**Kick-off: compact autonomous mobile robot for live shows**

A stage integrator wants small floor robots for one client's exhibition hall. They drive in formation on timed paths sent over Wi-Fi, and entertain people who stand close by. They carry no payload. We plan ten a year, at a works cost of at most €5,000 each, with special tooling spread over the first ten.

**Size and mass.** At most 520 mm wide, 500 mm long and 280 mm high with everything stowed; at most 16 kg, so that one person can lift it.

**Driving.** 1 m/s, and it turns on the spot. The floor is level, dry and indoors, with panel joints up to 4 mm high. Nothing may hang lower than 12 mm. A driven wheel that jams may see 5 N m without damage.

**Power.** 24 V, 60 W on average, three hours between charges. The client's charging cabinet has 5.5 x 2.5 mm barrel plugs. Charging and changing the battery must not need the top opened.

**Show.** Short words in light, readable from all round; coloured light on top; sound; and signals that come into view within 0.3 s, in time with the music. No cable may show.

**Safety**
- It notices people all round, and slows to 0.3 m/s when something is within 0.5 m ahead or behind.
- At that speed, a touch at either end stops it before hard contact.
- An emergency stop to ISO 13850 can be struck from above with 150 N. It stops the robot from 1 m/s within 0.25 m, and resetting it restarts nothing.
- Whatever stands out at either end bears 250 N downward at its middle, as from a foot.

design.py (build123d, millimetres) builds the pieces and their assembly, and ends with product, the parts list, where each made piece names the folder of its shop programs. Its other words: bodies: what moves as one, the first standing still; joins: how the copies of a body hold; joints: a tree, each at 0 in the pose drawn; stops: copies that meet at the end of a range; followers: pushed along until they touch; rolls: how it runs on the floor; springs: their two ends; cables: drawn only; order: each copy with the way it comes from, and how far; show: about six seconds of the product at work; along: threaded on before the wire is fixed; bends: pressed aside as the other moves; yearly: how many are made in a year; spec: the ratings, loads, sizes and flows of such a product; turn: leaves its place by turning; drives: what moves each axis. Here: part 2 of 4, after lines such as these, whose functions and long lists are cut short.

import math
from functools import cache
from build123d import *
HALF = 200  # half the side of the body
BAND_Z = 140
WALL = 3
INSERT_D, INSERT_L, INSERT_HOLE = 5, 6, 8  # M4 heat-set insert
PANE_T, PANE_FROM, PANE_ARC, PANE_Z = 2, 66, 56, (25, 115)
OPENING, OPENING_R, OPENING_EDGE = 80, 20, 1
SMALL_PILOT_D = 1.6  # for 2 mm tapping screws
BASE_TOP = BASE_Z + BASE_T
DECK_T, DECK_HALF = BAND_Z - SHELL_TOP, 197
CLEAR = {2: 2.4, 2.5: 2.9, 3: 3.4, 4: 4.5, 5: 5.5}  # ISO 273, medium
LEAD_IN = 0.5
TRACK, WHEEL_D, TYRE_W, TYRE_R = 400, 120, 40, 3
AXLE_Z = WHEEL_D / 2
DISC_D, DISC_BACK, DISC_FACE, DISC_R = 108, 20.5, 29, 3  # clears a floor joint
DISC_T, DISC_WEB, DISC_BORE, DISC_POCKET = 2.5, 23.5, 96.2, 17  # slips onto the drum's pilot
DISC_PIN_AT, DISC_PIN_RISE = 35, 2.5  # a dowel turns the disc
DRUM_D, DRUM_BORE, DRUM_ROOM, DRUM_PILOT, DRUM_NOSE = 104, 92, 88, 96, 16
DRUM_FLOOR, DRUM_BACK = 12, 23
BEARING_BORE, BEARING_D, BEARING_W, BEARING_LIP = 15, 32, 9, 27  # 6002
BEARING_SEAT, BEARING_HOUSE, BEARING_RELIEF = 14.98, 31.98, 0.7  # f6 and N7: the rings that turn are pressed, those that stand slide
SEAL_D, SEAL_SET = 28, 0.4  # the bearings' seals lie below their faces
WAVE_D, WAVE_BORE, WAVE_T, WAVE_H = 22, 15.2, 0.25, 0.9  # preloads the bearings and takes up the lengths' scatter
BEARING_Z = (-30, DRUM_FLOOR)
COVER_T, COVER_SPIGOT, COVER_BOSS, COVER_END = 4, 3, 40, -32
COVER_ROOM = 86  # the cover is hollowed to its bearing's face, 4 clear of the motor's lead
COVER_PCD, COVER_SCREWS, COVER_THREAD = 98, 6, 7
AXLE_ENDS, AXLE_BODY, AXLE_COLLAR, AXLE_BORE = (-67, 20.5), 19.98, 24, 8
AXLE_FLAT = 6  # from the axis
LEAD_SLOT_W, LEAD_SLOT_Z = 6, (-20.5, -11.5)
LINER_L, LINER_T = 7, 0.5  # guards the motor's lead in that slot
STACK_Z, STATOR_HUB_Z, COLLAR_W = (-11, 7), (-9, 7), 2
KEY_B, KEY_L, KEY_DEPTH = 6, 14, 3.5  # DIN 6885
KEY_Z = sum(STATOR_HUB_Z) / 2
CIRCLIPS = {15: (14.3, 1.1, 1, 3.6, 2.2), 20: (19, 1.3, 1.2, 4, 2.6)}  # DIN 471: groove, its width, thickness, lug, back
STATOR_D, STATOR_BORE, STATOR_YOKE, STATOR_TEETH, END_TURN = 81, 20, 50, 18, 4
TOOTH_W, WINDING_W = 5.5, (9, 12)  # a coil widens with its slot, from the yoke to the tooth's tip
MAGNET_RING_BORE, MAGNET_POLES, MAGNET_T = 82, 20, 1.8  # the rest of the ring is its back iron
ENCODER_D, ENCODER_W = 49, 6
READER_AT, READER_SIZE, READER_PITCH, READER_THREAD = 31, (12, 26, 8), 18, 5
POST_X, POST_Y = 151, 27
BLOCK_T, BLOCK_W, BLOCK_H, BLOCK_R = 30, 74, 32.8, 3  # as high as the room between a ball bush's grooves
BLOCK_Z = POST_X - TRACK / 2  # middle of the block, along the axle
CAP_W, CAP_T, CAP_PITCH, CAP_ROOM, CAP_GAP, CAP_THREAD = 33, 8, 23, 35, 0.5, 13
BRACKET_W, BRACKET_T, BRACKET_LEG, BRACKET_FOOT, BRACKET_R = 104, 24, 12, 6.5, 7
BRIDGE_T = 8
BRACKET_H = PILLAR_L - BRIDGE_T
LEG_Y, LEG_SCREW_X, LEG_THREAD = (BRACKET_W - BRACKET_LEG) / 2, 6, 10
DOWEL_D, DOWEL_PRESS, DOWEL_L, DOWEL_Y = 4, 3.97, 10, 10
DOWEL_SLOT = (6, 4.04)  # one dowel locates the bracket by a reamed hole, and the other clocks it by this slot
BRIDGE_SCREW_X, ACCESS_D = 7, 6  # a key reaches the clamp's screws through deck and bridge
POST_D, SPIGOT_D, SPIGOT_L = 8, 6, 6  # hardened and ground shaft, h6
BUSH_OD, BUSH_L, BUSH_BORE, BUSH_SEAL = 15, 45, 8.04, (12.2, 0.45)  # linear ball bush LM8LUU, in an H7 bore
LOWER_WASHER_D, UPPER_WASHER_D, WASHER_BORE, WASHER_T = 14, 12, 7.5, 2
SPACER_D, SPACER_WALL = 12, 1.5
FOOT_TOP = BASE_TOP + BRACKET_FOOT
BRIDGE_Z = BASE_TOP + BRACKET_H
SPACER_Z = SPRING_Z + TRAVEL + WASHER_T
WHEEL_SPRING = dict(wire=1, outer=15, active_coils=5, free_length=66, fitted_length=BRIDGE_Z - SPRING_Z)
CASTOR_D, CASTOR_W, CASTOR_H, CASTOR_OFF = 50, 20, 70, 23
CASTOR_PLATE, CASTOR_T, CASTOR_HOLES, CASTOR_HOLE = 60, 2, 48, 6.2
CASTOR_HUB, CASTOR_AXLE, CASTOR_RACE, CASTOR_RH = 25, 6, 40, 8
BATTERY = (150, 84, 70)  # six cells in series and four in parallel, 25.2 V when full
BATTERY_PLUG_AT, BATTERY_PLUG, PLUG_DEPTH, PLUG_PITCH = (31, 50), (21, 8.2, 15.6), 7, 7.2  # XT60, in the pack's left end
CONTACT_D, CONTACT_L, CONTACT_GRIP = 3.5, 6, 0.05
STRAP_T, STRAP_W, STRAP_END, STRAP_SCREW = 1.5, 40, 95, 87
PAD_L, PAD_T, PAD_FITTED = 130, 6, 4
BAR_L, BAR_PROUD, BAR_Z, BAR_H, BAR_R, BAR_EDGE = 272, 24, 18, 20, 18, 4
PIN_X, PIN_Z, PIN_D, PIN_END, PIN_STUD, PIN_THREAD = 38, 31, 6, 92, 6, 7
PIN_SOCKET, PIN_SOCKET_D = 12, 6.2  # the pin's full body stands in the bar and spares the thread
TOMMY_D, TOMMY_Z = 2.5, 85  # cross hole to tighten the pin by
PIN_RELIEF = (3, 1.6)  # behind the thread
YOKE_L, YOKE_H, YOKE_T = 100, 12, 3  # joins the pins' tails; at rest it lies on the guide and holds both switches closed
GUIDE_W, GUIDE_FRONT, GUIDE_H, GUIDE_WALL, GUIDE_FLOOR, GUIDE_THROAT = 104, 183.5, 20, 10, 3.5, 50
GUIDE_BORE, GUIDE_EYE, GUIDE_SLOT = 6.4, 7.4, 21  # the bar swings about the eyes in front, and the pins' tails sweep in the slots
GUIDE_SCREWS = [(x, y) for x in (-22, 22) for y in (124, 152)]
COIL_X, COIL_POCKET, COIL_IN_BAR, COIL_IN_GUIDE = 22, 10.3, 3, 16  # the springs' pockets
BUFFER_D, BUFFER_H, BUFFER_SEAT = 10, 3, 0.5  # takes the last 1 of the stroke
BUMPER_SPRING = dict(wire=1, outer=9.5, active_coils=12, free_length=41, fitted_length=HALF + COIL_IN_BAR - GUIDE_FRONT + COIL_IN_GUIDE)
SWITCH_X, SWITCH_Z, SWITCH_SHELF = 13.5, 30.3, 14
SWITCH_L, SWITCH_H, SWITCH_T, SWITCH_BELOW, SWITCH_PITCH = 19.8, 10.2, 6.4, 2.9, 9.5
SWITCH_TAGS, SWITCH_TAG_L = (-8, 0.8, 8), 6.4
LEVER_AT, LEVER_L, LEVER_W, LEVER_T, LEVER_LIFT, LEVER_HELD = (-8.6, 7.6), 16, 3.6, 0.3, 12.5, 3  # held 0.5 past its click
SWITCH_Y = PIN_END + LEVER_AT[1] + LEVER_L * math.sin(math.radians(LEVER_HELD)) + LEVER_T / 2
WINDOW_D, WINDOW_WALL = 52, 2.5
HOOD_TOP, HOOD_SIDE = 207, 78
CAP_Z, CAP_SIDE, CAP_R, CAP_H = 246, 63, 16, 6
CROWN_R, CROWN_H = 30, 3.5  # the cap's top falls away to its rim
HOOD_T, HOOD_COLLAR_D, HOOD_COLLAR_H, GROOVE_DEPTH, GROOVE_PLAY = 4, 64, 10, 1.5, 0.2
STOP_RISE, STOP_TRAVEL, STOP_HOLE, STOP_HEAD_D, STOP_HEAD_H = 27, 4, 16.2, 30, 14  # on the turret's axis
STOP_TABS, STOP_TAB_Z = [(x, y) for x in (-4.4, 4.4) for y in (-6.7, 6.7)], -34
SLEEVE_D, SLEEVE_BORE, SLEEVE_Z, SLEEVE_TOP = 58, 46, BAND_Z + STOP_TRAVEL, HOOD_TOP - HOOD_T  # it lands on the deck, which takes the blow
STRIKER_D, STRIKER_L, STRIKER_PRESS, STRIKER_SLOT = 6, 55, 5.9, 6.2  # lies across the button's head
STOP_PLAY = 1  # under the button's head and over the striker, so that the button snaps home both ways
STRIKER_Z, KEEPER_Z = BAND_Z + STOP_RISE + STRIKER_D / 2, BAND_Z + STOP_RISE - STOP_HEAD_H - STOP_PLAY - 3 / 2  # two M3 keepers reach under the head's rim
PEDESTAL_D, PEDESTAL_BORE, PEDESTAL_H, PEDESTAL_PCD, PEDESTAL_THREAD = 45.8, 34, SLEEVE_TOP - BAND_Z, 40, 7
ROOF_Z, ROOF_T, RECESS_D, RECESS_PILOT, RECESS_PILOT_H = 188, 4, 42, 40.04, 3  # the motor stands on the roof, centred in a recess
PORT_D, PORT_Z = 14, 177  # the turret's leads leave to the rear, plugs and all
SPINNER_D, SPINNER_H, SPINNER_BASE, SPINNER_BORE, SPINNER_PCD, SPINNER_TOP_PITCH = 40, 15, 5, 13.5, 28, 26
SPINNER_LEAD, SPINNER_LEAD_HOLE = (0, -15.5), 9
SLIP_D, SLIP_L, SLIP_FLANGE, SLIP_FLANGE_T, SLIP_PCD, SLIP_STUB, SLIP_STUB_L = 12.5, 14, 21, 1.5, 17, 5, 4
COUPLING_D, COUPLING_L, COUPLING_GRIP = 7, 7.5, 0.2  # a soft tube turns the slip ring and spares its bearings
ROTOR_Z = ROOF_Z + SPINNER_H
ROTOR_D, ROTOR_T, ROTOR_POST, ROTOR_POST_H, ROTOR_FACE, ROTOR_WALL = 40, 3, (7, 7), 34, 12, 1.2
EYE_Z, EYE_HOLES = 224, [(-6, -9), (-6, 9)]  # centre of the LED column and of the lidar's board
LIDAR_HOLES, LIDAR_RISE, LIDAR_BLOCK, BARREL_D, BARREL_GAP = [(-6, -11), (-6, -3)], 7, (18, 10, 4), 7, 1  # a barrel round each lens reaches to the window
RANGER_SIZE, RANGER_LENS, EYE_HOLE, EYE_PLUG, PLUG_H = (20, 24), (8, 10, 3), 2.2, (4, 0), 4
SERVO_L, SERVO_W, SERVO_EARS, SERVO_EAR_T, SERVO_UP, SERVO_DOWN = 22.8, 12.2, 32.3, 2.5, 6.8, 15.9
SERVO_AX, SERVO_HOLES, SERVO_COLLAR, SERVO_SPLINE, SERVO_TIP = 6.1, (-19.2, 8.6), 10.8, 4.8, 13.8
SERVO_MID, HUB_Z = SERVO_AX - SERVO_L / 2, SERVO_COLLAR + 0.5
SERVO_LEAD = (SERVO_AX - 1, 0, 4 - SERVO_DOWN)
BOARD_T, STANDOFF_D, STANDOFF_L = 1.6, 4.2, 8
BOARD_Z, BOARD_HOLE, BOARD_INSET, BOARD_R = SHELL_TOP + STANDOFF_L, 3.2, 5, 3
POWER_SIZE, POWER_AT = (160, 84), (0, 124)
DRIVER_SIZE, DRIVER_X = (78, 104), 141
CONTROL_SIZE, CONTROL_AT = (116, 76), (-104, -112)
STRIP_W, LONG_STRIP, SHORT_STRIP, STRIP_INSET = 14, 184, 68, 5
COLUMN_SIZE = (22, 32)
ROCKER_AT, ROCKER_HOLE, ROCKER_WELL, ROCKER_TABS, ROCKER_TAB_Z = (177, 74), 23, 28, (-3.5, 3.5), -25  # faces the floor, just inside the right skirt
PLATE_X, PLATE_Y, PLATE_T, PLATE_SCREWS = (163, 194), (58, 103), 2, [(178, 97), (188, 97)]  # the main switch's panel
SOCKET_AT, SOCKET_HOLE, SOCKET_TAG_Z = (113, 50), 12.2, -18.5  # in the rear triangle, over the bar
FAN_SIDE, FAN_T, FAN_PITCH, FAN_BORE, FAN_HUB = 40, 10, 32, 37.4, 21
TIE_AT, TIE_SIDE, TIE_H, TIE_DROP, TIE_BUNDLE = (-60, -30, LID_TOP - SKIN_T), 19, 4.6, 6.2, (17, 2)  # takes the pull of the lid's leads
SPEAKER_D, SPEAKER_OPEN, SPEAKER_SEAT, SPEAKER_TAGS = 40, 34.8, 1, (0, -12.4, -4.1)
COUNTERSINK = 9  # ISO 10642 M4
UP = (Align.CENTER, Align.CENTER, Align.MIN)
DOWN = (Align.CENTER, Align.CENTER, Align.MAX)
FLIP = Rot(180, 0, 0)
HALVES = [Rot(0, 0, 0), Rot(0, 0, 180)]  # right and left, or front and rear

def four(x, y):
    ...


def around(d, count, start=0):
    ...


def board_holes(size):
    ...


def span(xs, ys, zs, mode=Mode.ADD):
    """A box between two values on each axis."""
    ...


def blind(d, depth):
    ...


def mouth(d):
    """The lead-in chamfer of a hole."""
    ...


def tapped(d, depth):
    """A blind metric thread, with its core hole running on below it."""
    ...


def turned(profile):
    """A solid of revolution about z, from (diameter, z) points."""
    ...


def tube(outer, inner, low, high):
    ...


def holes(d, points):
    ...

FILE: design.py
def make_battery_pad():
    with BuildPart() as pad:
        with BuildSketch():
            RectangleRounded(PAD_L, STRAP_W, PAD_FITTED)
        extrude(amount=PAD_T)
    return pad.part


# ================================================================ hub motor; z runs outward along the axle, y is up
HUBS = [half * Plane((TRACK / 2, 0, AXLE_Z), (0, 1, 0), (1, 0, 0)).location for half in HALVES]
RIM = TYRE_W / 2
INNER_SHOULDER, OUTER_SHOULDER, COLLAR_Z = BEARING_Z[0] + BEARING_W, BEARING_Z[1] - WAVE_H, STATOR_HUB_Z[0] - COLLAR_W
AXLE_GROOVES = {15: BEARING_Z[0] - CIRCLIPS[15][1], 20: STATOR_HUB_Z[1]}  # behind the inner bearing, and before the stator

AXLE_INNER = [  # from the clamp to the collar
    (BEARING_SEAT - 2 * LEAD_IN, AXLE_ENDS[0]), (BEARING_SEAT, AXLE_ENDS[0] + LEAD_IN),
    (BEARING_SEAT, INNER_SHOULDER), (AXLE_BODY, INNER_SHOULDER), (AXLE_BODY, COLLAR_Z), (AXLE_COLLAR, COLLAR_Z),
]
AXLE_OUTER = [  # from the outer end to the collar
    (BEARING_SEAT - 2 * LEAD_IN, AXLE_ENDS[1]), (BEARING_SEAT, AXLE_ENDS[1] - LEAD_IN), (BEARING_SEAT, OUTER_SHOULDER),
    (AXLE_BODY - 2 * LEAD_IN, OUTER_SHOULDER), (AXLE_BODY, OUTER_SHOULDER - LEAD_IN), (AXLE_BODY, STATOR_HUB_Z[0]), (AXLE_COLLAR, STATOR_HUB_Z[0]),
]
DRUM_OUTSIDE = [  # from the nose to the mouth
    (DRUM_NOSE - 2 * LEAD_IN, DISC_FACE - DISC_T), (DRUM_NOSE, DISC_FACE - DISC_T - LEAD_IN), (DRUM_NOSE, DRUM_BACK), (DRUM_PILOT - 2 * LEAD_IN, DRUM_BACK),
    (DRUM_PILOT, DRUM_BACK - LEAD_IN), (DRUM_PILOT, RIM), (DRUM_D - 2 * LEAD_IN, RIM), (DRUM_D, RIM - LEAD_IN), (DRUM_D, -RIM),
]
DRUM_INSIDE = [  # from the mouth to the floor
    (DRUM_BORE + 2 * LEAD_IN, -RIM), (DRUM_BORE, LEAD_IN - RIM), (DRUM_BORE, STACK_Z[1]), (DRUM_ROOM, STACK_Z[1]), (DRUM_ROOM, DRUM_FLOOR),
    (BEARING_HOUSE + 2 * LEAD_IN, DRUM_FLOOR), (BEARING_HOUSE, DRUM_FLOOR + LEAD_IN), (BEARING_HOUSE, DRUM_FLOOR + BEARING_W),
    (BEARING_LIP, DRUM_FLOOR + BEARING_W), (BEARING_LIP, DRUM_FLOOR + BEARING_W + BEARING_RELIEF),
]
COVER_BACK = [  # from the encoder's boss to the rim
    (COVER_BOSS - 0.04 - 2 * LEAD_IN, COVER_END), (COVER_BOSS - 0.04, COVER_END + LEAD_IN), (COVER_BOSS - 0.04, -RIM - COVER_T),
    (DRUM_D - 2 * LEAD_IN, -RIM - COVER_T), (DRUM_D, LEAD_IN - RIM - COVER_T), (DRUM_D, -RIM),
]
COVER_FRONT = [(DRUM_BORE - 0.04 - 2 * LEAD_IN, COVER_SPIGOT - RIM), (DRUM_BORE - 0.04, COVER_SPIGOT - RIM - LEAD_IN), (DRUM_BORE - 0.04, -RIM), (DRUM_D, -RIM)]
COVER_INSIDE = [
    (COVER_ROOM, COVER_SPIGOT - RIM), (COVER_ROOM, INNER_SHOULDER), (BEARING_HOUSE + 2 * LEAD_IN, INNER_SHOULDER), (BEARING_HOUSE, INNER_SHOULDER - LEAD_IN),
    (BEARING_HOUSE, BEARING_Z[0]), (BEARING_LIP, BEARING_Z[0]), (BEARING_LIP, COVER_END),
]
DISC_INSIDE = [(DISC_BORE + 2 * LEAD_IN, DISC_BACK), (DISC_BORE, DISC_BACK + LEAD_IN), (DISC_BORE, DISC_WEB)]


def make_axle():
    """Hollow to the stator, whose leads come in by a slot; a flat for the clamp, a keyway and two circlip grooves."""
    blank = turned([(0, AXLE_ENDS[0]), *AXLE_INNER, *AXLE_OUTER[::-1], (0, AXLE_ENDS[1])])
    grooves = [tube(AXLE_COLLAR, CIRCLIPS[d][0], z, z + CIRCLIPS[d][1]) for d, z in AXLE_GROOVES.items()]
    with BuildPart() as axle:
        add(blank)
        add(grooves, mode=Mode.SUBTRACT)
        with Locations(Pos(0, 0, AXLE_ENDS[0]) * FLIP):
            blind(AXLE_BORE, LEAD_SLOT_Z[1] - AXLE_ENDS[0])
        span((-AXLE_BODY, AXLE_BODY), (AXLE_FLAT, AXLE_BODY), (BLOCK_Z - BLOCK_T / 2, BLOCK_Z + BLOCK_T / 2), Mode.SUBTRACT)
        for floor, middle, length, width in ((0, sum(LEAD_SLOT_Z) / 2, LEAD_SLOT_Z[1] - LEAD_SLOT_Z[0], LEAD_SLOT_W), (STATOR_BORE / 2 - KEY_DEPTH, KEY_Z, KEY_L, KEY_B)):
            with BuildSketch(Plane((0, floor, middle), (0, 0, 1), (0, 1, 0))):
                SlotOverall(length, width)
            extrude(amount=AXLE_COLLAR, mode=Mode.SUBTRACT)
    return axle.part


def make_drum():
    blank = turned([(4, DRUM_OUTSIDE[0][1]), *DRUM_OUTSIDE, *DRUM_INSIDE, (4, DRUM_INSIDE[-1][1])])
    with BuildPart() as drum:
        add(blank)
        with Locations([Pos(x, y, -RIM) * FLIP for x, y in around(COVER_PCD, COVER_SCREWS)]):
            tapped(3, COVER_THREAD)
        with Locations((DISC_PIN_AT, 0, DRUM_BACK)):
            blind(DOWEL_PRESS, DRUM_BACK - DRUM_FLOOR)
    return drum.part


def make_hub_cover():
    blank = turned([*COVER_BACK, *COVER_FRONT[-2::-1], *COVER_INSIDE])
    with BuildPart() as cover:
        add(blank)
        with Locations(around(COVER_PCD, COVER_SCREWS)):
            Hole(CLEAR[3] / 2)
    return cover.part


def make_wheel_disc():
    blank = turned([(CLEAR[4], DISC_FACE), (DISC_D, DISC_FACE), (DISC_D, DISC_BACK), *DISC_INSIDE,
                    (DISC_POCKET, DISC_WEB), (DISC_POCKET, DISC_FACE - DISC_T), (CLEAR[4], DISC_FACE - DISC_T)])
    with BuildPart() as disc:
        add(blank)
        fillet(disc.edges().group_by(Axis.Z)[-1].filter_by(GeomType.CIRCLE).sort_by(SortBy.RADIUS)[-1], DISC_R)
        with Locations(Pos(DISC_PIN_AT, 0, DISC_WEB) * FLIP):
            blind(CLEAR[4], DISC_PIN_RISE)
    return disc.part


# ================================================================ springing; these stand as on the right side, about the posts' middle
SLIDES = [half * Pos(POST_X, 0) for half in HALVES]
POSTS = [slide * Pos(0, y) for slide in SLIDES for y in (-POST_Y, POST_Y)]
POST_L, POST_SPIGOT = BRIDGE_Z - FOOT_TOP, SPIGOT_D - 0.03
POST_LOWER = [(POST_SPIGOT - 2 * LEAD_IN, -SPIGOT_L), (POST_SPIGOT, LEAD_IN - SPIGOT_L), (POST_SPIGOT, 0), (POST_D - LEAD_IN, 0), (POST_D, LEAD_IN)]
POST_UPPER = [(d, POST_L - z) for d, z in POST_LOWER]
READER_HOLES = [(READER_AT, -READER_PITCH / 2), (READER_AT, READER_PITCH / 2)]


def bracket_outline():
    with BuildSketch() as outline:
        Rectangle(BRACKET_W, BRACKET_H, align=(Align.CENTER, Align.MIN))
        with Locations((0, BRACKET_FOOT)):
            RectangleRounded(BRACKET_W - 2 * BRACKET_LEG, 2 * BRACKET_H, BRACKET_R, align=(Align.CENTER, Align.MIN), mode=Mode.SUBTRACT)
    return outline.sketch


def dowel_slot():
    with BuildSketch() as slot:
        with Locations((0, DOWEL_Y)):
            SlotOverall(*DOWEL_SLOT, rotation=90)
    return slot.sketch


def make_drive_bracket():
    outline, slot = bracket_outline(), dowel_slot()
    with BuildPart() as bracket:
        with BuildSketch(Plane.YZ):
            add(outline)
        extrude(amount=BRACKET_T / 2, both=True)
        with Locations([Pos(x, y) * FLIP for x, y in four(LEG_SCREW_X, LEG_Y)]):
            tapped(5, LEG_THREAD)
        with Locations((0, -LEG_Y, BRACKET_H), (0, LEG_Y, BRACKET_H)):
            tapped(4, LEG_THREAD)
        with Locations((0, -POST_Y, BRACKET_FOOT), (0, POST_Y, BRACKET_FOOT)):
            blind(SPIGOT_D, BRACKET_FOOT)
        with Locations(Pos(0, -DOWEL_Y) * FLIP):
            blind(DOWEL_D, BRACKET_FOOT)
            mouth(DOWEL_D)
        extrude(slot, amount=BRACKET_FOOT, mode=Mode.SUBTRACT)
        chamfer(bracket.edges(Select.LAST).group_by(Axis.Z)[0], LEAD_IN)
    return bracket.part


def make_bridge():
    with BuildPart() as bridge:
        with BuildSketch():
            RectangleRounded(BRACKET_T, BRACKET_W, BLOCK_R)
            holes(SPIGOT_D, [(0, -POST_Y), (0, POST_Y)])
            holes(4, [(-BRIDGE_SCREW_X, 0), (BRIDGE_SCREW_X, 0)])
            holes(ACCESS_D, [(0, -CAP_PITCH / 2), (0, CAP_PITCH / 2)])
        extrude(amount=BRIDGE_T)
        with Locations((0, -LEG_Y, BRIDGE_T), (0, LEG_Y, BRIDGE_T)):
            CounterSinkHole(CLEAR[4] / 2, COUNTERSINK / 2, counter_sink_angle=90)
        with Locations([Pos(0, y) * FLIP for y in (-POST_Y, POST_Y)]):
            mouth(SPIGOT_D)
    return bridge.part


def make_guide_post():
    return turned([(0, -SPIGOT_L), *POST_LOWER, *POST_UPPER[::-1], (0, POST_L + SPIGOT_L)])


def make_post_spacer():
    """Backs the upper stop washer, inside the spring."""
    return tube(SPACER_D, SPACER_D - 2 * SPACER_WALL, 0, BRIDGE_Z - SPACER_Z)


def make_axle_block():
    """Rolls on the posts; the axle's bore breaks into a recess, where the cap bears on its flat."""
    floor = AXLE_FLAT - CAP_GAP
    with BuildPart() as block:
        with BuildSketch(Plane.YZ):
            RectangleRounded(BLOCK_W, BLOCK_H, BLOCK_R)
            Circle(BEARING_BORE / 2, mode=Mode.SUBTRACT)
        extrude(amount=BLOCK_T / 2, both=True)
        span((-BLOCK_T, BLOCK_T), (-CAP_ROOM / 2, CAP_ROOM / 2), (floor, BLOCK_H), Mode.SUBTRACT)
        with Locations((0, -POST_Y), (0, POST_Y)):
            Hole(BUSH_OD / 2)
        with Locations([turn * Pos(0, y, BLOCK_H / 2) for turn in (Rot(0, 0, 0), FLIP) for y in (-POST_Y, POST_Y)]):
            mouth(BUSH_OD)
        with Locations(Pos(BLOCK_T / 2, 0) * Rot(0, 90, 0)):
            mouth(BEARING_BORE)
        with Locations((0, -CAP_PITCH / 2, floor), (0, CAP_PITCH / 2, floor)):
            tapped(4, CAP_THREAD)
        with Locations([Pos(BLOCK_T / 2, y, z) * Rot(0, 90, 0) for y, z in READER_HOLES]):
            tapped(3, READER_THREAD)
    return block.part


def make_clamp_cap():
    with BuildPart() as cap:
        with BuildSketch():
            RectangleRounded(BLOCK_T - 0.4, CAP_W, BLOCK_R)
            holes(CLEAR[4], [(0, -CAP_PITCH / 2), (0, CAP_PITCH / 2)])
        extrude(amount=CAP_T)
    return cap.part


def coil(spring):
    return tube(spring["outer"], spring["outer"] - 2 * spring["wire"], 0, spring["fitted_length"])


def make_wheel_spring():
    return coil(WHEEL_SPRING)


# ================================================================ bumpers; these stand as at the front
PINS, COILS = ([half * Plane((side * x, y, PIN_Z), (1, 0, 0), (0, -1, 0)).location for half in HALVES for side in (-1, 1)]
               for x, y in ((PIN_X, HALF), (COIL_X, HALF + COIL_IN_BAR)))  # z runs inward from the bar
YOKES = [half * Plane((0, PIN_END, PIN_Z), (1, 0, 0), (0, -1, 0)).location for half in HALVES]
BUFFERS = [half * Plane((0, GUIDE_FRONT - BUFFER_SEAT, PIN_Z), (1, 0, 0), (0, -1, 0)).location for half in HALVES]
SWITCHES = [half * place for half in HALVES for place in (Location((-SWITCH_X, SWITCH_Y, SWITCH_Z), 180), Pos(SWITCH_X, SWITCH_Y, SWITCH_Z + SWITCH_T) * FLIP)]  # the levers' tips point outward
SWITCH_HOLES = [(x + along, SWITCH_Y) for x in (-SWITCH_X, SWITCH_X) for along in (-SWITCH_PITCH / 2, SWITCH_PITCH / 2)]
PIN_L = HALF - PIN_END


def make_bumper_bar():
    with BuildPart() as bar:
        with BuildSketch(Plane.XY.offset(BAR_Z)) as outline:
            with Locations((0, HALF)):
                Rectangle(BAR_L, BAR_PROUD, align=(Align.CENTER, Align.MIN))
            fillet(outline.vertices().group_by(Axis.Y)[-1], BAR_R)
        extrude(amount=BAR_H)
        levels = bar.edges().filter_by(lambda edge: edge.center().Y > HALF + 1).group_by(Axis.Z)
        fillet(levels[-1], BAR_EDGE)
        chamfer(bar.edges().filter_by(lambda edge: edge.center().Y > HALF + 1).group_by(Axis.Z)[0], BAR_EDGE / 2)
        with Locations(PINS[:2]):
            blind(PIN_SOCKET_D, PIN_SOCKET)
            blind(INSERT_D, PIN_SOCKET + INSERT_HOLE)
        with Locations(COILS[:2]):
            Cylinder(COIL_POCKET / 2, COIL_IN_BAR, align=UP, mode=Mode.SUBTRACT)
    return bar.part


def make_bumper_pin():
    neck, relief = PIN_RELIEF
    tip = -PIN_SOCKET - PIN_STUD
    blank = turned([
        (0, tip), (4 - 2 * LEAD_IN, tip), (4, tip + LEAD_IN), (4, -PIN_SOCKET - relief), (neck, -PIN_SOCKET - relief), (neck, -PIN_SOCKET), (PIN_D, -PIN_SOCKET),
        (PIN_D, PIN_L - LEAD_IN), (PIN_D - 2 * LEAD_IN, PIN_L), (0, PIN_L),
    ])
    with BuildPart() as pin:
        add(blank)
        with Locations((0, 0, PIN_L)):
            tapped(3, PIN_THREAD)
        with Locations(Location((0, 0, TOMMY_Z), (90, 0, 0))):
            Hole(TOMMY_D / 2)
    return pin.part


def make_bumper_yoke():
    with BuildPart() as yoke:
        with BuildSketch():
            RectangleRounded(YOKE_L, YOKE_H, YOKE_T)
            holes(CLEAR[3], [(-PIN_X, 0), (PIN_X, 0)])
        extrude(amount=YOKE_T)
    return yoke.part


def make_bumper_guide():
    """A tray: its front wall holds the pins' eyes and the springs, its rear wall their slots, and a shelf the switches."""
    top, floor, sides = BASE_TOP + GUIDE_H, BASE_TOP + GUIDE_FLOOR, (WALL - GUIDE_W / 2, GUIDE_W / 2 - WALL)
    throat, nose = (-GUIDE_THROAT / 2, GUIDE_THROAT / 2), COIL_X + COIL_POCKET / 2 + WALL
    with BuildPart() as guide:
        span((-GUIDE_W / 2, GUIDE_W / 2), (PIN_END, GUIDE_FRONT), (BASE_TOP, top))
        span(sides, (PIN_END + GUIDE_WALL, GUIDE_FRONT - GUIDE_WALL), (floor, top), Mode.SUBTRACT)
        span((-nose, nose), (GUIDE_FRONT - COIL_IN_GUIDE - WALL, GUIDE_FRONT), (BASE_TOP, top))
        span(throat, (PIN_END, PIN_END + GUIDE_WALL), (floor, top), Mode.SUBTRACT)
        span(throat, (PIN_END, PIN_END + SWITCH_SHELF), (BASE_TOP, SWITCH_Z))
        for y, length in ((GUIDE_FRONT, GUIDE_EYE), (PIN_END + GUIDE_WALL, GUIDE_SLOT)):
            with BuildSketch(Plane.XZ.offset(-y)):
                with Locations((-PIN_X, PIN_Z), (PIN_X, PIN_Z)):
                    SlotOverall(length, GUIDE_BORE)
            extrude(amount=GUIDE_WALL, mode=Mode.SUBTRACT)
        with Locations(COILS[:2]):
            Cylinder(COIL_POCKET / 2, BUMPER_SPRING["fitted_length"], align=UP, mode=Mode.SUBTRACT)
        with Locations(BUFFERS[0]):
            blind(BUFFER_D + 2 * LEAD_IN, BUFFER_SEAT)
        with Locations([(x, y, floor) for x, y in GUIDE_SCREWS]):
            blind(CLEAR[4], GUIDE_FLOOR)
        with Locations([(x, y, SWITCH_Z) for x, y in SWITCH_HOLES]):
            blind(SMALL_PILOT_D, SWITCH_Z - BASE_TOP)
    return guide.part


def make_bumper_spring():
    return coil(BUMPER_SPRING)


# ================================================================ turret
def sideways(d, z):
    """Two places on a cylinder, right and left; z points outward."""
    return [half * Pos(d / 2, 0, z) * Rot(0, 90, 0) for half in HALVES]


def rear_port(z):
    with Locations(Location((0, 0, z), (90, 0, 0))):
        Cylinder(PORT_D / 2, SLEEVE_D, align=UP, mode=Mode.SUBTRACT)


EYES = [half * Plane((0, ROTOR_FACE, EYE_Z), (-1, 0, 0), (0, 1, 0)).location for half in HALVES]  # LED column, lidar
EYE_SCREWS = [eye * Pos(hole) for eye, pair in zip(EYES, (EYE_HOLES, LIDAR_HOLES)) for hole in pair]
WINDOW_L, HOOD_SCREW_Z, SLEEVE_PORT_Z = CAP_Z + GROOVE_DEPTH - SLEEVE_TOP, SLEEVE_TOP - HOOD_COLLAR_H / 2, PORT_Z + 1
ROOF_H, SLIP_SCREWS, SPINNER_SCREWS = ROOF_Z - BAND_Z, around(SLIP_PCD, 3, 90), around(SPINNER_PCD, 4, 45)
STRIKER_WAY = (KEEPER_Z - STOP_TRAVEL - STRIKER_D / 2 - BAND_Z, STRIKER_Z + STOP_PLAY + STRIKER_D / 2 - BAND_Z)  # ends of the pedestal's slots
PEDESTAL_OUTSIDE = [(PEDESTAL_D - 2 * LEAD_IN, PEDESTAL_H), (PEDESTAL_D, PEDESTAL_H - LEAD_IN), (PEDESTAL_D, 0)]
PEDESTAL_INSIDE = [(PEDESTAL_BORE + 2 * LEAD_IN, 0), (PEDESTAL_BORE, LEAD_IN), (PEDESTAL_BORE, ROOF_H - ROOF_T)]
PEDESTAL_RECESS = [(RECESS_D, PEDESTAL_H), (RECESS_D, ROOF_H + RECESS_PILOT_H + 1), (RECESS_PILOT, ROOF_H + RECESS_PILOT_H), (RECESS_PILOT, ROOF_H)]
SLEEVE_INSIDE = [(SLEEVE_BORE + 2 * LEAD_IN, SLEEVE_Z), (SLEEVE_BORE, SLEEVE_Z + LEAD_IN), (SLEEVE_BORE, SLEEVE_TOP)]
SLEEVE_OUTSIDE = [(SLEEVE_D - 2 * LEAD_IN, SLEEVE_TOP), (SLEEVE_D, SLEEVE_TOP - LEAD_IN), (SLEEVE_D, SLEEVE_Z)]


def striker_slot():
    low, high = STRIKER_WAY
    with BuildSketch() as slot:
        with Locations((0, (low + high) / 2)):
            SlotOverall(high - low, STRIKER_SLOT, rotation=90)
    return slot.sketch


def make_pedestal():
    """Stands over the stop button and guides the sleeve; its roof centres both the motor and the slip ring."""
    blank = turned([(SLIP_D, ROOF_H), *PEDESTAL_RECESS[::-1], *PEDESTAL_OUTSIDE, *PEDESTAL_INSIDE, (SLIP_D, ROOF_H - ROOF_T)])
    slot = striker_slot()
    with BuildPart() as pedestal:
        add(blank)
        extrude(Plane.YZ * slot, amount=PEDESTAL_D, both=True, mode=Mode.SUBTRACT)
        rear_port(PORT_Z - BAND_Z)
        with Locations([Pos(x, y) * FLIP for x, y in around(PEDESTAL_PCD, 4, 45)]):
            tapped(3, PEDESTAL_THREAD)
        for d, points in ((CLEAR[2.5], SPINNER_SCREWS), (2, SLIP_SCREWS)):
            with Locations([(x, y, ROOF_H) for x, y in points]):
                blind(d, ROOF_T)
        with Locations((*SPINNER_LEAD, ROOF_H)):
            blind(SPINNER_LEAD_HOLE, ROOF_Z - PORT_Z)
    return pedestal.part


def make_turret_sleeve():
    """Slides on the whole height of the pedestal, and holds the button's head between the striker and the keepers."""
    blank = turned([*SLEEVE_INSIDE, *SLEEVE_OUTSIDE])
    with BuildPart() as sleeve:
        add(blank)
        rear_port(SLEEVE_PORT_Z)
        for d, z in ((STRIKER_PRESS, STRIKER_Z), (3, KEEPER_Z), (3, HOOD_SCREW_Z)):
            with Locations(sideways(SLEEVE_D, z)):
                blind(d, SLEEVE_D / 4)
    return sleeve.part


def make_hood():
    """Floor of the lid's recess, on a collar that fits over the sleeve; the window is bonded in its bore."""
    collar = tube(HOOD_COLLAR_D, SLEEVE_D + 2 * GROOVE_PLAY, SLEEVE_TOP - HOOD_COLLAR_H, SLEEVE_TOP)
    with BuildPart() as hood:
        with BuildSketch(Plane.XY.offset(SLEEVE_TOP)):
            RectangleRounded(HOOD_SIDE, HOOD_SIDE, OPENING_R - (OPENING - HOOD_SIDE) / 2)
            Circle(WINDOW_D / 2 + GROOVE_PLAY, mode=Mode.SUBTRACT)
        extrude(amount=HOOD_T)
        add(collar)
        with Locations(sideways(HOOD_COLLAR_D, HOOD_SCREW_Z)):
            blind(CLEAR[3], HOOD_COLLAR_D / 4)
    return hood.part


def make_turret_window():
    return tube(WINDOW_D, WINDOW_D - 2 * WINDOW_WALL, 0, WINDOW_L)


CROWN_W = math.sqrt(CROWN_R ** 2 - (CROWN_R - CROWN_H) ** 2)


def make_turret_cap():
    """A pillow: the top of a larger, well-rounded block, trimmed to the cap's outline."""
    groove, grow = tube(WINDOW_D + 2 * GROOVE_PLAY, WINDOW_D - 2 * (WINDOW_WALL + GROOVE_PLAY), 0, GROOVE_DEPTH), CROWN_R - CROWN_W
    with BuildPart() as cap:
        with BuildSketch(Plane.XY.offset(CAP_H)):
            RectangleRounded(CAP_SIDE + 2 * grow, CAP_SIDE + 2 * grow, CAP_R + grow)
        extrude(amount=-2 * CROWN_R)
        fillet(cap.edges().group_by(Axis.Z)[-1], CROWN_R)
        with BuildSketch():
            RectangleRounded(CAP_SIDE, CAP_SIDE, CAP_R)
        extrude(amount=2 * CAP_H, mode=Mode.INTERSECT)
        chamfer(cap.edges().group_by(Axis.Z)[0], LEAD_IN)
        add(groove, mode=Mode.SUBTRACT)
    return cap.part


def make_turret_rotor():
    """Sits on the motor's bell; one post carries the LED column and the other the lidar, and two walls hide their leads."""
    edge = ROTOR_POST[0] / 2 - EYE_HOLES[0][0]
    with BuildPart() as rotor:
        with BuildSketch():
            Circle(ROTOR_D / 2)
            holes(COUPLING_D - COUPLING_GRIP, [(0, 0)])
            holes(CLEAR[2.5], around(SPINNER_TOP_PITCH, 2))
        extrude(amount=ROTOR_T)
        with Locations([half * Pos(-EYE_HOLES[0][0], ROTOR_FACE - ROTOR_POST[1] / 2) for half in HALVES]):
            Box(*ROTOR_POST, ROTOR_POST_H, align=UP)
        for side in (-1, 1):
            span((side * (edge - ROTOR_WALL), side * edge), (-ROTOR_FACE, ROTOR_FACE), (0, ROTOR_POST_H))
        with Locations([Pos(0, 0, -ROTOR_Z) * screw for screw in EYE_SCREWS]):
            blind(SMALL_PILOT_D, ROTOR_POST[1])
    return rotor.part


# ================================================================ circuit boards
def bare_board(size, points, d=BOARD_HOLE):
    with BuildPart() as board:
        with BuildSketch():
            RectangleRounded(*size, BOARD_R)
            holes(d, points)
        extrude(amount=BOARD_T)
    return board.part


def strip_holes(length):
    return [(STRIP_INSET - length / 2, 0), (length / 2 - STRIP_INSET, 0)]

def make_power_board():
    return bare_board(POWER_SIZE, board_holes(POWER_SIZE))


def make_driver_board():
    return bare_board(DRIVER_SIZE, board_holes(DRIVER_SIZE))


def make_control_board():
    return bare_board(CONTROL_SIZE, board_holes(CONTROL_SIZE))


def make_long_strip():
    return bare_board((LONG_STRIP, STRIP_W), strip_holes(LONG_STRIP))


def make_short_strip():
    return bare_board((SHORT_STRIP, STRIP_W), strip_holes(SHORT_STRIP))


def make_column_board():
    return bare_board(COLUMN_SIZE, EYE_HOLES, EYE_HOLE)


def make_tyre():
    ring = tube(WHEEL_D, DRUM_D + 0.06, -RIM, RIM)
    with BuildPart() as tyre:
        add(ring)
        fillet(tyre.edges().filter_by(GeomType.CIRCLE).group_by(SortBy.RADIUS)[-1], TYRE_R)
    return tyre.part


def make_stator():
    """Laminations on a keyed hub, with the ring that carries the Hall sensors and the lead's terminals."""
    hall = tube(STATOR_YOKE - 4, AXLE_COLLAR + 4, STACK_Z[0] - BOARD_T, STATOR_HUB_Z[0])
    with BuildPart() as stator:
        with BuildSketch(Plane.XY.offset(STACK_Z[0])):
            Circle(STATOR_D / 2)
            Circle(STATOR_D / 2 - 2, mode=Mode.SUBTRACT)
            with PolarLocations(STATOR_D / 2, STATOR_TEETH, 180 / STATOR_TEETH):
                Rectangle(6, 2.5, mode=Mode.SUBTRACT)  # slot openings
            with PolarLocations((STATOR_D + STATOR_YOKE) / 4 - 1, STATOR_TEETH):
                Rectangle((STATOR_D - STATOR_YOKE) / 2, TOOTH_W)
            Circle(STATOR_YOKE / 2)
            Circle(STATOR_YOKE / 2 - 4, mode=Mode.SUBTRACT)
        extrude(amount=STACK_Z[1] - STACK_Z[0])
        with BuildSketch(Plane.XY.offset(STATOR_HUB_Z[0])):
            Circle(STATOR_YOKE / 2 - 4)
            Circle(STATOR_BORE / 2, mode=Mode.SUBTRACT)
            Rectangle(KEY_B, STATOR_BORE / 2 + 2.8, align=(Align.CENTER, Align.MIN), mode=Mode.SUBTRACT)
        extrude(amount=STATOR_HUB_Z[1] - STATOR_HUB_Z[0])
        add(hall)
    return stator.part


def make_winding():
    stack = STACK_Z[1] - STACK_Z[0]
    with BuildPart() as coil_on_tooth:
        for radius, width in zip((STATOR_YOKE / 2 + 1, STATOR_D / 2 - 2.5), WINDING_W):
            with BuildSketch(Plane.YZ.offset(radius)):
                with Locations((0, sum(STACK_Z) / 2)):
                    RectangleRounded(width, stack + 2 * END_TURN, END_TURN)
        loft(ruled=True)
        span((0, STATOR_D / 2), (-TOOTH_W / 2, TOOTH_W / 2), STACK_Z, Mode.SUBTRACT)
    jumpers = tube(STATOR_YOKE + 7, STATOR_YOKE + 3, STACK_Z[1] + 1, STACK_Z[1] + END_TURN - 1)
    with BuildPart() as winding:
        with PolarLocations(0, STATOR_TEETH):
            add(coil_on_tooth.part)
        add(jumpers)
    return winding.part


def make_magnet_ring():
    with BuildPart() as ring:
        with BuildSketch(Plane.XY.offset(STACK_Z[0])):
            Circle(DRUM_BORE / 2 - 0.03)
            Circle(MAGNET_RING_BORE / 2, mode=Mode.SUBTRACT)
            with PolarLocations(MAGNET_RING_BORE / 2, MAGNET_POLES):
                Rectangle(2 * MAGNET_T, 1.5, mode=Mode.SUBTRACT)  # between the magnets
        extrude(amount=STACK_Z[1] - STACK_Z[0])
    return ring.part


def make_inner_ring():
    return tube(20.4, BEARING_BORE, 0, BEARING_W)


def make_outer_ring():
    face = [(21, SEAL_SET), (SEAL_D, SEAL_SET), (SEAL_D, 0), (BEARING_D - 0.6, 0), (BEARING_D, 0.3)]
    return turned([*face, *((d, BEARING_W - z) for d, z in face[::-1])])


def make_wave_washer():
    def wave(d):
        return Edge.make_spline([(x, y, (WAVE_H - WAVE_T) * (1 + math.cos(3 * math.atan2(y, x))) / 2) for x, y in around(d, 36)], periodic=True)

    with BuildPart() as washer:
        extrude(Face.make_surface_from_curves(wave(WAVE_BORE), wave(WAVE_D)), amount=WAVE_T, dir=(0, 0, 1))
    return washer.part


def make_key():
    with BuildPart() as key:
        with BuildSketch():
            SlotOverall(KEY_L, KEY_B)
        extrude(amount=KEY_B)
    return key.part


def make_lead_sleeve():
    """A short length of round sleeving, which takes the shape of the axle's slot."""
    length = LEAD_SLOT_Z[1] - LEAD_SLOT_Z[0]
    with BuildPart() as sleeve:
        with BuildSketch():
            SlotOverall(length - 0.06, LEAD_SLOT_W - 0.06)
            SlotOverall(length - 2 * LINER_T, LEAD_SLOT_W - 2 * LINER_T, mode=Mode.SUBTRACT)
        extrude(amount=LINER_L)
    return sleeve.part


def make_circlip(d):
    groove, _, thick, lug, width = CIRCLIPS[d]
    inner, gap = groove / 2, 0.18 * d
    with BuildPart() as ring:
        with BuildSketch():
            with Locations((0, 0.2 * width)):
                Circle(inner + 0.8 * width)
            with Locations((0, -0.6 * inner)):
                Rectangle(gap + 2 * lug, inner, align=(Align.CENTER, Align.MAX))
            Circle(inner + lug, mode=Mode.INTERSECT)
            Circle(inner, mode=Mode.SUBTRACT)
            Rectangle(gap, 2 * inner, align=(Align.CENTER, Align.MAX), mode=Mode.SUBTRACT)
            holes(lug / 2, [(x * (gap + lug) / 2, -inner - 0.35 * lug) for x in (-1, 1)])
        extrude(amount=thick)
    return ring.part


def make_encoder_ring():
    return tube(ENCODER_D, COVER_BOSS, -ENCODER_W, 0)


def make_encoder_reader():
    with BuildPart() as reader:
        with BuildSketch():
            RectangleRounded(*READER_SIZE[:2], 1.5)
            holes(CLEAR[3], [(0, -READER_PITCH / 2), (0, READER_PITCH / 2)])
        extrude(amount=READER_SIZE[2])
        with Locations((0, -READER_PITCH / 2, READER_SIZE[2]), (0, READER_PITCH / 2, READER_SIZE[2])):
            blind(6, READER_SIZE[2] / 2)
    return reader.part


def make_ball_bush():
    groove, width = CIRCLIPS[BUSH_OD][:2]
    seat = (BUSH_L - BLOCK_H) / 2
    half = [(BUSH_OD, seat), (groove, seat), (groove, seat - width), (BUSH_OD, seat - width), (BUSH_OD, 0.3), (BUSH_OD - 0.6, 0),
            (BUSH_SEAL[0], 0), *[(d, BUSH_SEAL[1]) for d in (BUSH_SEAL[0], BUSH_BORE)]]
    return turned([*half, *((d, BUSH_L - z) for d, z in half[::-1])])


def make_stop_washer(d):
    return tube(d, WASHER_BORE, 0, WASHER_T)


def make_buffer():
    return turned([(0, 0), (BUFFER_D, 0), (0.84 * BUFFER_D, -BUFFER_H), (0, -BUFFER_H)])


def make_castor_plate():
    floor = 2 * CASTOR_T + CASTOR_RH
    with BuildPart() as plate:
        with BuildSketch():
            RectangleRounded(CASTOR_PLATE, CASTOR_PLATE, 2.5 * CASTOR_T)
            holes(CASTOR_HOLE, four(CASTOR_HOLES / 2, CASTOR_HOLES / 2))
        extrude(amount=-CASTOR_T)
        with Locations(Pos(0, 0, -CASTOR_T) * FLIP):  # upper ball race and king pin
            Cone(0.36 * CASTOR_RACE, 0.46 * CASTOR_RACE, 0.45 * CASTOR_RH, align=UP)
            Cylinder(CASTOR_AXLE / 2 + 1, floor - CASTOR_T + 0.2, align=UP)
        with Locations(Pos(0, 0, -floor - 0.2) * FLIP):  # riveted under the fork
            Cone(0.8 * CASTOR_AXLE + 1, 0.6 * CASTOR_AXLE, 0.3 * CASTOR_AXLE, align=UP)
    return plate.part


CASTOR_ROLL = Location((-CASTOR_OFF, 0, CASTOR_D / 2 - CASTOR_H), (90, 0, 0))


def make_castor_fork():
    top = -CASTOR_T - CASTOR_RH
    with BuildPart() as fork:
        with BuildSketch(Plane.YZ):  # bent sheet: a crown and two legs
            with Locations((0, top - CASTOR_H)):
                RectangleRounded(CASTOR_HUB + 2 * CASTOR_T, 2 * CASTOR_H, 2.5 * CASTOR_T)
                RectangleRounded(CASTOR_HUB, 2 * CASTOR_H - 2 * CASTOR_T, 1.5 * CASTOR_T, mode=Mode.SUBTRACT)
        extrude(amount=2 * CASTOR_D, both=True)
        with BuildSketch(Plane.XZ):
            with Locations((-CASTOR_OFF, CASTOR_D / 2 - CASTOR_H)):
                Circle(1.3 * CASTOR_AXLE)
            with Locations((0, top - CASTOR_RH / 2)):
                Rectangle(CASTOR_RACE, CASTOR_RH)
            make_hull()
        extrude(amount=CASTOR_D, both=True, mode=Mode.INTERSECT)
        with Locations((0, 0, top)):  # lower ball race
            Cone(CASTOR_RACE / 2, 0.46 * CASTOR_RACE, CASTOR_RH / 2, align=UP)
            Cylinder(CASTOR_AXLE / 2 + 1.1, 3 * CASTOR_RH, mode=Mode.SUBTRACT)
        with Locations(CASTOR_ROLL):
            Cylinder(CASTOR_AXLE / 2, CASTOR_HUB + 2 * CASTOR_T + 1.6 * CASTOR_AXLE)
        for side in (-1, 1):  # bolt head and nut
            with BuildSketch(Plane(CASTOR_ROLL).offset(side * (CASTOR_HUB / 2 + CASTOR_T))):
                RegularPolygon(0.8 * CASTOR_AXLE, 6, major_radius=False)
            extrude(amount=side * 0.65 * CASTOR_AXLE)
    return fork.part


def make_castor_wheel():
    with BuildPart() as wheel:
        with Locations(CASTOR_ROLL):
            Cylinder(CASTOR_D / 2, CASTOR_W)
        fillet(wheel.edges().filter_by(GeomType.CIRCLE), 0.16 * CASTOR_W)
        with Locations([CASTOR_ROLL * Pos(0, 0, side * CASTOR_W / 2) for side in (-1, 1)]):
            Cylinder(0.33 * CASTOR_D, 0.6 * CASTOR_W, mode=Mode.SUBTRACT)
        with Locations(CASTOR_ROLL):
            Cylinder(0.9 * CASTOR_AXLE + 2, CASTOR_HUB - 0.4)
            Hole(CASTOR_AXLE / 2 + 0.1)
    return wheel.part


PLUG_POLES = [Pos(0, 0, side * PLUG_PITCH / 2) * Rot(0, -90, 0) for side in (-1, 1)]  # z runs toward the leads


def make_battery():
    with BuildPart() as battery:
        Box(*BATTERY, align=UP)
        fillet(battery.edges(), 4)
        with Locations((-BATTERY[0] / 2, *BATTERY_PLUG_AT)):
            Box(2 * PLUG_DEPTH, BATTERY_PLUG[1] + 0.2, BATTERY_PLUG[2] + 0.2, mode=Mode.SUBTRACT)
            with Locations(PLUG_POLES):
                blind(CONTACT_D - CONTACT_GRIP, PLUG_DEPTH + CONTACT_L + 1)
    return battery.part


def make_battery_plug():
    """Its nose is at x = 0, and its leads leave along -x."""
    with BuildPart() as body:
        Box(*BATTERY_PLUG, align=(Align.MAX, Align.CENTER, Align.CENTER))
        chamfer(body.edges().filter_by(Axis.X).group_by(Axis.Z)[-1], 2.5)  # the key
        with Locations(PLUG_POLES):
            Hole(CONTACT_D / 2)
    return body.part


def make_plug_contact():
    return turned([(0, -CONTACT_L), (CONTACT_D - 1, -CONTACT_L), (CONTACT_D, LEAD_IN - CONTACT_L), (CONTACT_D, BATTERY_PLUG[0]), (0, BATTERY_PLUG[0])])


def make_tie_mount():
    """Hangs from z = 0, with its tie drawn round the leads."""
    with BuildPart() as mount:
        Box(TIE_SIDE, TIE_SIDE, 1.5, align=DOWN)
        Box(TIE_SIDE / 2, TIE_SIDE / 2, TIE_H, align=DOWN)
        with BuildSketch(Plane.XZ):
            with Locations((0, -TIE_DROP)):
                RectangleRounded(TIE_BUNDLE[0] + 2, TIE_BUNDLE[1] + 2, 1.5)
                RectangleRounded(*TIE_BUNDLE, 0.5, mode=Mode.SUBTRACT)
        extrude(amount=1.25, both=True)
    return mount.part


def make_servo_case():
    with BuildPart() as case:
        with BuildSketch(Plane.XY.offset(-SERVO_DOWN)):
            with Locations((SERVO_MID, 0)):
                RectangleRounded(SERVO_L, SERVO_W, 0.6)
        extrude(amount=SERVO_DOWN + SERVO_UP)
        with BuildSketch():
            with Locations((SERVO_MID, 0)):
                RectangleRounded(SERVO_EARS, SERVO_W, 1)
            holes(2.1, [(x, 0) for x in SERVO_HOLES])
        extrude(amount=SERVO_EAR_T)
        with BuildSketch(Plane.XY.offset(SERVO_UP)):  # gear covers
            Circle(5.8)
            with Locations((-6.6, 0)):
                Circle(2.8)
        extrude(amount=SERVO_COLLAR - SERVO_UP)
        with Locations((0, 0, SERVO_COLLAR)):
            blind(SERVO_SPLINE + 0.4, 2)
        with Locations(SERVO_LEAD):
            Box(3, 3.9, 1.7, mode=Mode.SUBTRACT)
    return case.part


def make_servo_output():
    with BuildPart() as output:
        with Locations((0, 0, SERVO_TIP)):
            Cylinder(SERVO_SPLINE / 2, SERVO_TIP - SERVO_COLLAR + 2, align=DOWN)
            with PolarLocations(SERVO_SPLINE / 2, 21):
                Box(0.5, 0.3, 2.6, align=DOWN, mode=Mode.SUBTRACT)
            blind(2, 4)
    return output.part


def make_switch_case():
    middle = SWITCH_H / 2 - SWITCH_BELOW
    with BuildPart() as case:
        with Locations((0, middle, 0)):
            Box(SWITCH_L, SWITCH_H, SWITCH_T, align=UP)
        chamfer(case.edges().filter_by(Axis.Z), 0.4)
        with Locations((-SWITCH_PITCH / 2, 0), (SWITCH_PITCH / 2, 0)):
            Hole(2.35 / 2)
        with Locations((*LEVER_AT, SWITCH_T / 2)):
            Cylinder(0.65, LEVER_W + 0.2, mode=Mode.SUBTRACT)
        with Locations((-2.5, SWITCH_H - SWITCH_BELOW - 1.4, SWITCH_T / 2)):
            Box(2.9, 2.8, 2.1, mode=Mode.SUBTRACT)  # the plunger's guide
        with BuildSketch(Plane.XY.offset(SWITCH_T - 1.2)):  # joint of case and cover
            with Locations((0, middle)):
                Rectangle(SWITCH_L, SWITCH_H)
                Rectangle(SWITCH_L - 0.4, SWITCH_H - 0.4, mode=Mode.SUBTRACT)
        extrude(amount=0.15, mode=Mode.SUBTRACT)
    return case.part


def make_switch_tags():
    with BuildPart() as tags:
        with Locations([(x, -SWITCH_BELOW - SWITCH_TAG_L / 2, SWITCH_T / 2) for x in SWITCH_TAGS]):
            Box(0.5, SWITCH_TAG_L, 3.2)
        with Locations(Location((0, 1.6 - SWITCH_BELOW - SWITCH_TAG_L, SWITCH_T / 2), (0, 90, 0))):
            Cylinder(0.8, SWITCH_L, mode=Mode.SUBTRACT)  # wire eyes
    return tags.part


def make_switch_lever():
    with BuildPart() as lever:
        with Locations(Location((*LEVER_AT, SWITCH_T / 2), (0, 0, LEVER_LIFT))):
            Cylinder(0.6, LEVER_W)
            Box(LEVER_L, LEVER_T, LEVER_W, align=(Align.MIN, Align.CENTER, Align.CENTER))
        with Locations(Location((-2.5, 7.55, SWITCH_T / 2), (90, 0, 0))):
            Cylinder(1, 2.5)  # plunger
    return lever.part


def make_stop_body():
    with BuildPart() as body:
        Cylinder(10, 5, align=UP)
        fillet(body.edges().group_by(Axis.Z)[-1], 1.2)
        Cylinder(8, 9.5, align=DOWN)
        with Locations((0, 0, 5)):
            blind(13.4, STOP_TRAVEL + 1)
    return body.part


def make_stop_head():
    with BuildPart() as head:
        with Locations((0, 0, STOP_RISE)):
            Cylinder(STOP_HEAD_D / 2, STOP_HEAD_H, align=DOWN)
        fillet(head.edges().group_by(Axis.Z)[-1], 7)
        with Locations((0, 0, 4.2)):
            Cylinder(6.55, STOP_RISE - 7, align=UP)
    return head.part


def make_stop_nut():
    with BuildPart() as nut:
        with BuildSketch(Plane.XY.offset(-DECK_T)):
            Circle(10)
            holes(2, around(20, 12))
            holes(16, [(0, 0)])
        extrude(amount=-4)
    return nut.part


def make_stop_contacts():
    with BuildPart() as contacts:
        with BuildSketch(Plane.XY.offset(-9.5)):
            RectangleRounded(20, 20, 2)
        extrude(amount=-6)
        with Locations((-4.4, 0, -15.5), (4.4, 0, -15.5)):
            Box(8.5, 17.8, 12.5, align=DOWN)
        with Locations([(x, y, STOP_TAB_Z) for x, y in STOP_TABS]):
            Box(2.8, 0.5, 6, align=UP)
    return contacts.part


def make_rocker_body():
    r = ROCKER_HOLE / 2 - 0.15
    with BuildPart() as body:
        Cylinder(13, 2.2, align=UP)
        fillet(body.edges().group_by(Axis.Z)[-1], 1.1)
        Cylinder(r, 17, align=DOWN)
        with BuildSketch(Plane.XZ):  # sprung wings
            Polygon((r - 1, -0.8), (r - 1, -16), (r - 0.2, -16), (r + 0.9, -2.9), (r + 0.15, -PLATE_T), align=None)
            mirror(about=Plane.YZ)
        extrude(amount=2.5, both=True)
        Sphere(9.8, mode=Mode.SUBTRACT)
        with Locations([(0, y, ROCKER_TAB_Z) for y in ROCKER_TABS]):
            Box(6.3, 0.8, 8.5, align=UP)
    return body.part


def make_rocker():
    r, tip = 9.6, 10
    with BuildPart() as rocker:
        with Locations(Rot(tip, 0, 0)):
            Sphere(r)
            with Locations((0, 0, -r / 2)):
                Box(2 * r, 2 * r, r, align=DOWN, mode=Mode.SUBTRACT)
            for side, align in ((1, Align.MIN), (-1, Align.MAX)):
                with Locations(Location((0, 0, 2), (side * tip, 0, 0))):
                    Box(3 * r, 3 * r, 2 * r, align=(Align.CENTER, align, Align.MIN), mode=Mode.SUBTRACT)
    return rocker.part


def make_socket():
    with BuildPart() as socket:
        Cylinder(6, 14, align=DOWN)
        Box(12, 11, 28, mode=Mode.INTERSECT)  # two flats
        Cylinder(6.9, 2, align=UP)
        chamfer(socket.edges().group_by(Axis.Z)[-1], LEAD_IN)
        with Locations((0, 0, 2)):
            blind(6.3, 10)
    return socket.part


def make_socket_contacts():
    with BuildPart() as contacts:
        with Locations((0, 0, -8)):
            Cylinder(2.45 / 2, 9, align=UP)  # centre pin
        fillet(contacts.edges().group_by(Axis.Z)[-1], 0.7)
        with Locations([(0, y, SOCKET_TAG_Z) for y in (-4, 0, 4)]):
            Box(2.2, 0.4, 4.5, align=UP)
        with Locations(Location((0, 0, SOCKET_TAG_Z + 1.6), (90, 0, 0))):
            Cylinder(0.6, 12, mode=Mode.SUBTRACT)  # wire eyes
    return contacts.part


def make_socket_nut():
    with BuildPart() as nut:
        with BuildSketch(Plane.XY.offset(-PANE_T)):
            RegularPolygon(7, 6, major_radius=False, rotation=30)
            holes(12.04, [(0, 0)])
        extrude(amount=-4.3)
    return nut.part


def make_fan_frame():
    with BuildPart() as frame:
        with BuildSketch():
            RectangleRounded(FAN_SIDE, FAN_SIDE, 3.4)
            holes(FAN_BORE, [(0, 0)])
            holes(3.5, four(FAN_PITCH / 2, FAN_PITCH / 2))
        extrude(amount=FAN_T)
        with BuildSketch():  # motor base on three struts
            Circle(FAN_HUB / 2)
            with PolarLocations(14.5, 3, -90):
                Rectangle(10, 3.8)
        extrude(amount=2)
        span((-1.3, 1.3), (-FAN_SIDE, -FAN_HUB / 2), (0, 1.3), Mode.SUBTRACT)  # the leads' channel
    return frame.part


def make_fan_rotor():
    with BuildPart() as rotor:
        with PolarLocations(13.5, 7):
            with Locations(Location((0, 0, 6), (35, 0, 0))):
                Box(10, 10, 0.8)
        with Locations((0, 0, 2.4)):
            Cylinder(FAN_BORE / 2 - 0.6, 7.1, align=UP, mode=Mode.INTERSECT)
            Cylinder(FAN_HUB / 2, 7.1, align=UP)
    return rotor.part


def make_speaker():
    tray = turned([(0, -3), (32.6, -3), (33.2, -0.7), (SPEAKER_D, -0.7), (SPEAKER_D, -1.2), (34.2, -1.2), (33.4, -3.5), (0, -3.5)])
    with BuildPart() as basket:
        add(tray)
        with PolarLocations(12.4, 6):
            Hole(1.75)
        with Locations((0, 0, -3)):
            Cylinder(8.5, 2.5, align=DOWN)  # the magnet in its cup
        fillet(basket.edges().group_by(Axis.Z)[0], 0.5)
    return basket.part


def make_speaker_cone():
    rim = SPEAKER_OPEN / 2 - 0.02
    with BuildPart() as cone:
        with BuildSketch(Plane.XZ):  # rim, roll, cone and dome
            with BuildLine():
                for up in (0, 0.25):
                    Line((rim, up - 0.7), (16.6, up - 0.7))
                    ThreePointArc((16.6, up - 0.7), (15.2, up - 0.42), (13.8, up - 0.7))
                    Line((13.8, up - 0.7), (6.12, up - 2.4))
                    ThreePointArc((6.12, up - 2.4), (3.06, up - 1.24), (0, up - 0.87))
                Line((rim, -0.7), (rim, -0.45))
                Line((0, -0.87), (0, -0.62))
            make_face()
        revolve(axis=Axis.Z)
    return cone.part


def make_speaker_gasket():
    return tube(SPEAKER_D, SPEAKER_OPEN, -0.7, 0)


def make_speaker_tags():
    with BuildPart() as tags:
        with Locations(SPEAKER_TAGS):
            Box(6.46, 7.2, 0.6, align=UP)
            with GridLocations(3.4, 0, 2, 1):
                Cylinder(1.36, 0.2, align=DOWN)  # solder
    return tags.part


def make_spinner_stator():
    body = turned([(17, 0), (SPINNER_D, 0), (SPINNER_D, SPINNER_BASE), (33, SPINNER_BASE), (33, SPINNER_H - 4.5), (17, SPINNER_H - 4.5)])
    with BuildPart() as stator:
        add(body)
        with Locations([Pos(x, y) * FLIP for x, y in SPINNER_SCREWS]):
            blind(2.5, SPINNER_BASE)
    return stator.part


def make_spinner_bell():
    body = turned([(SPINNER_BORE, 1), (16.8, 1), (16.8, SPINNER_H - 4), (34, SPINNER_H - 4), (34, SPINNER_BASE + 0.5), (SPINNER_D, SPINNER_BASE + 0.5), (SPINNER_D, SPINNER_H), (SPINNER_BORE, SPINNER_H)])
    with BuildPart() as bell:
        add(body)
        with Locations([(x, y, SPINNER_H) for x, y in around(SPINNER_TOP_PITCH, 2)]):
            blind(2.5, 3.8)
    return bell.part


def make_slip_ring_case():
    """Its flange seats on z = 0, and its capsule reaches up into the motor's hollow shaft."""
    body = turned([(0, -SLIP_FLANGE_T), (SLIP_FLANGE, -SLIP_FLANGE_T), (SLIP_FLANGE, 0), (SLIP_D - 0.06, 0), (SLIP_D - 0.06, SLIP_L),
                   (SLIP_STUB + 0.2, SLIP_L), (SLIP_STUB + 0.2, SLIP_L / 2), (0, SLIP_L / 2)])
    with BuildPart() as case:
        add(body)
        with Locations(SLIP_SCREWS):
            blind(CLEAR[2], SLIP_FLANGE_T)
    return case.part


def make_slip_ring_rotor():
    return turned([(0, SLIP_L / 2 + 0.1), (SLIP_STUB, SLIP_L / 2 + 0.1), (SLIP_STUB, SLIP_L + SLIP_STUB_L), (0, SLIP_L + SLIP_STUB_L)])


def make_coupling():
    return tube(COUPLING_D, SLIP_STUB - COUPLING_GRIP, -COUPLING_L, 0)


def make_lidar():
    """Laser and receiver lie side by side, each in a barrel that keeps the window's glare from the other."""
    with BuildPart() as lidar:
        with BuildSketch():
            RectangleRounded(*COLUMN_SIZE, 2)
            holes(EYE_HOLE, LIDAR_HOLES)
        extrude(amount=BOARD_T)
        with Locations((0, LIDAR_RISE, BOARD_T)):
            Box(*LIDAR_BLOCK, align=UP)
        lenses = [(side * LIDAR_BLOCK[0] / 4, LIDAR_RISE, BOARD_T + LIDAR_BLOCK[2]) for side in (-1, 1)]
        with Locations(lenses):
            Cylinder(BARREL_D / 2, ROTOR_FACE, align=UP)
            Cylinder(BARREL_D / 2 - 1, ROTOR_FACE, align=UP, mode=Mode.SUBTRACT)
        with Locations(Location((0, 0, -ROTOR_FACE), (90, 0, 0))):
            Cylinder(WINDOW_D / 2 - WINDOW_WALL - BARREL_GAP, WINDOW_L, mode=Mode.INTERSECT)
        with Locations(EYE_PLUG):
            Box(4, 8, PLUG_H, align=DOWN)
    return lidar.part


def make_ranger():
    with BuildPart() as ranger:
        with BuildSketch():
            RectangleRounded(*RANGER_SIZE, 2)
            holes(EYE_HOLE, EYE_HOLES)
        extrude(amount=BOARD_T)
        with Locations((0, 0, BOARD_T)):
            Box(*RANGER_LENS, align=UP)
        with Locations([(0, y, BOARD_T + RANGER_LENS[2]) for y in (-2.4, 2.4)]):
            blind(3.6, 0.5)  # laser and receiver
        with Locations(EYE_PLUG):
            Box(4, 8, PLUG_H, align=DOWN)
    return ranger.part
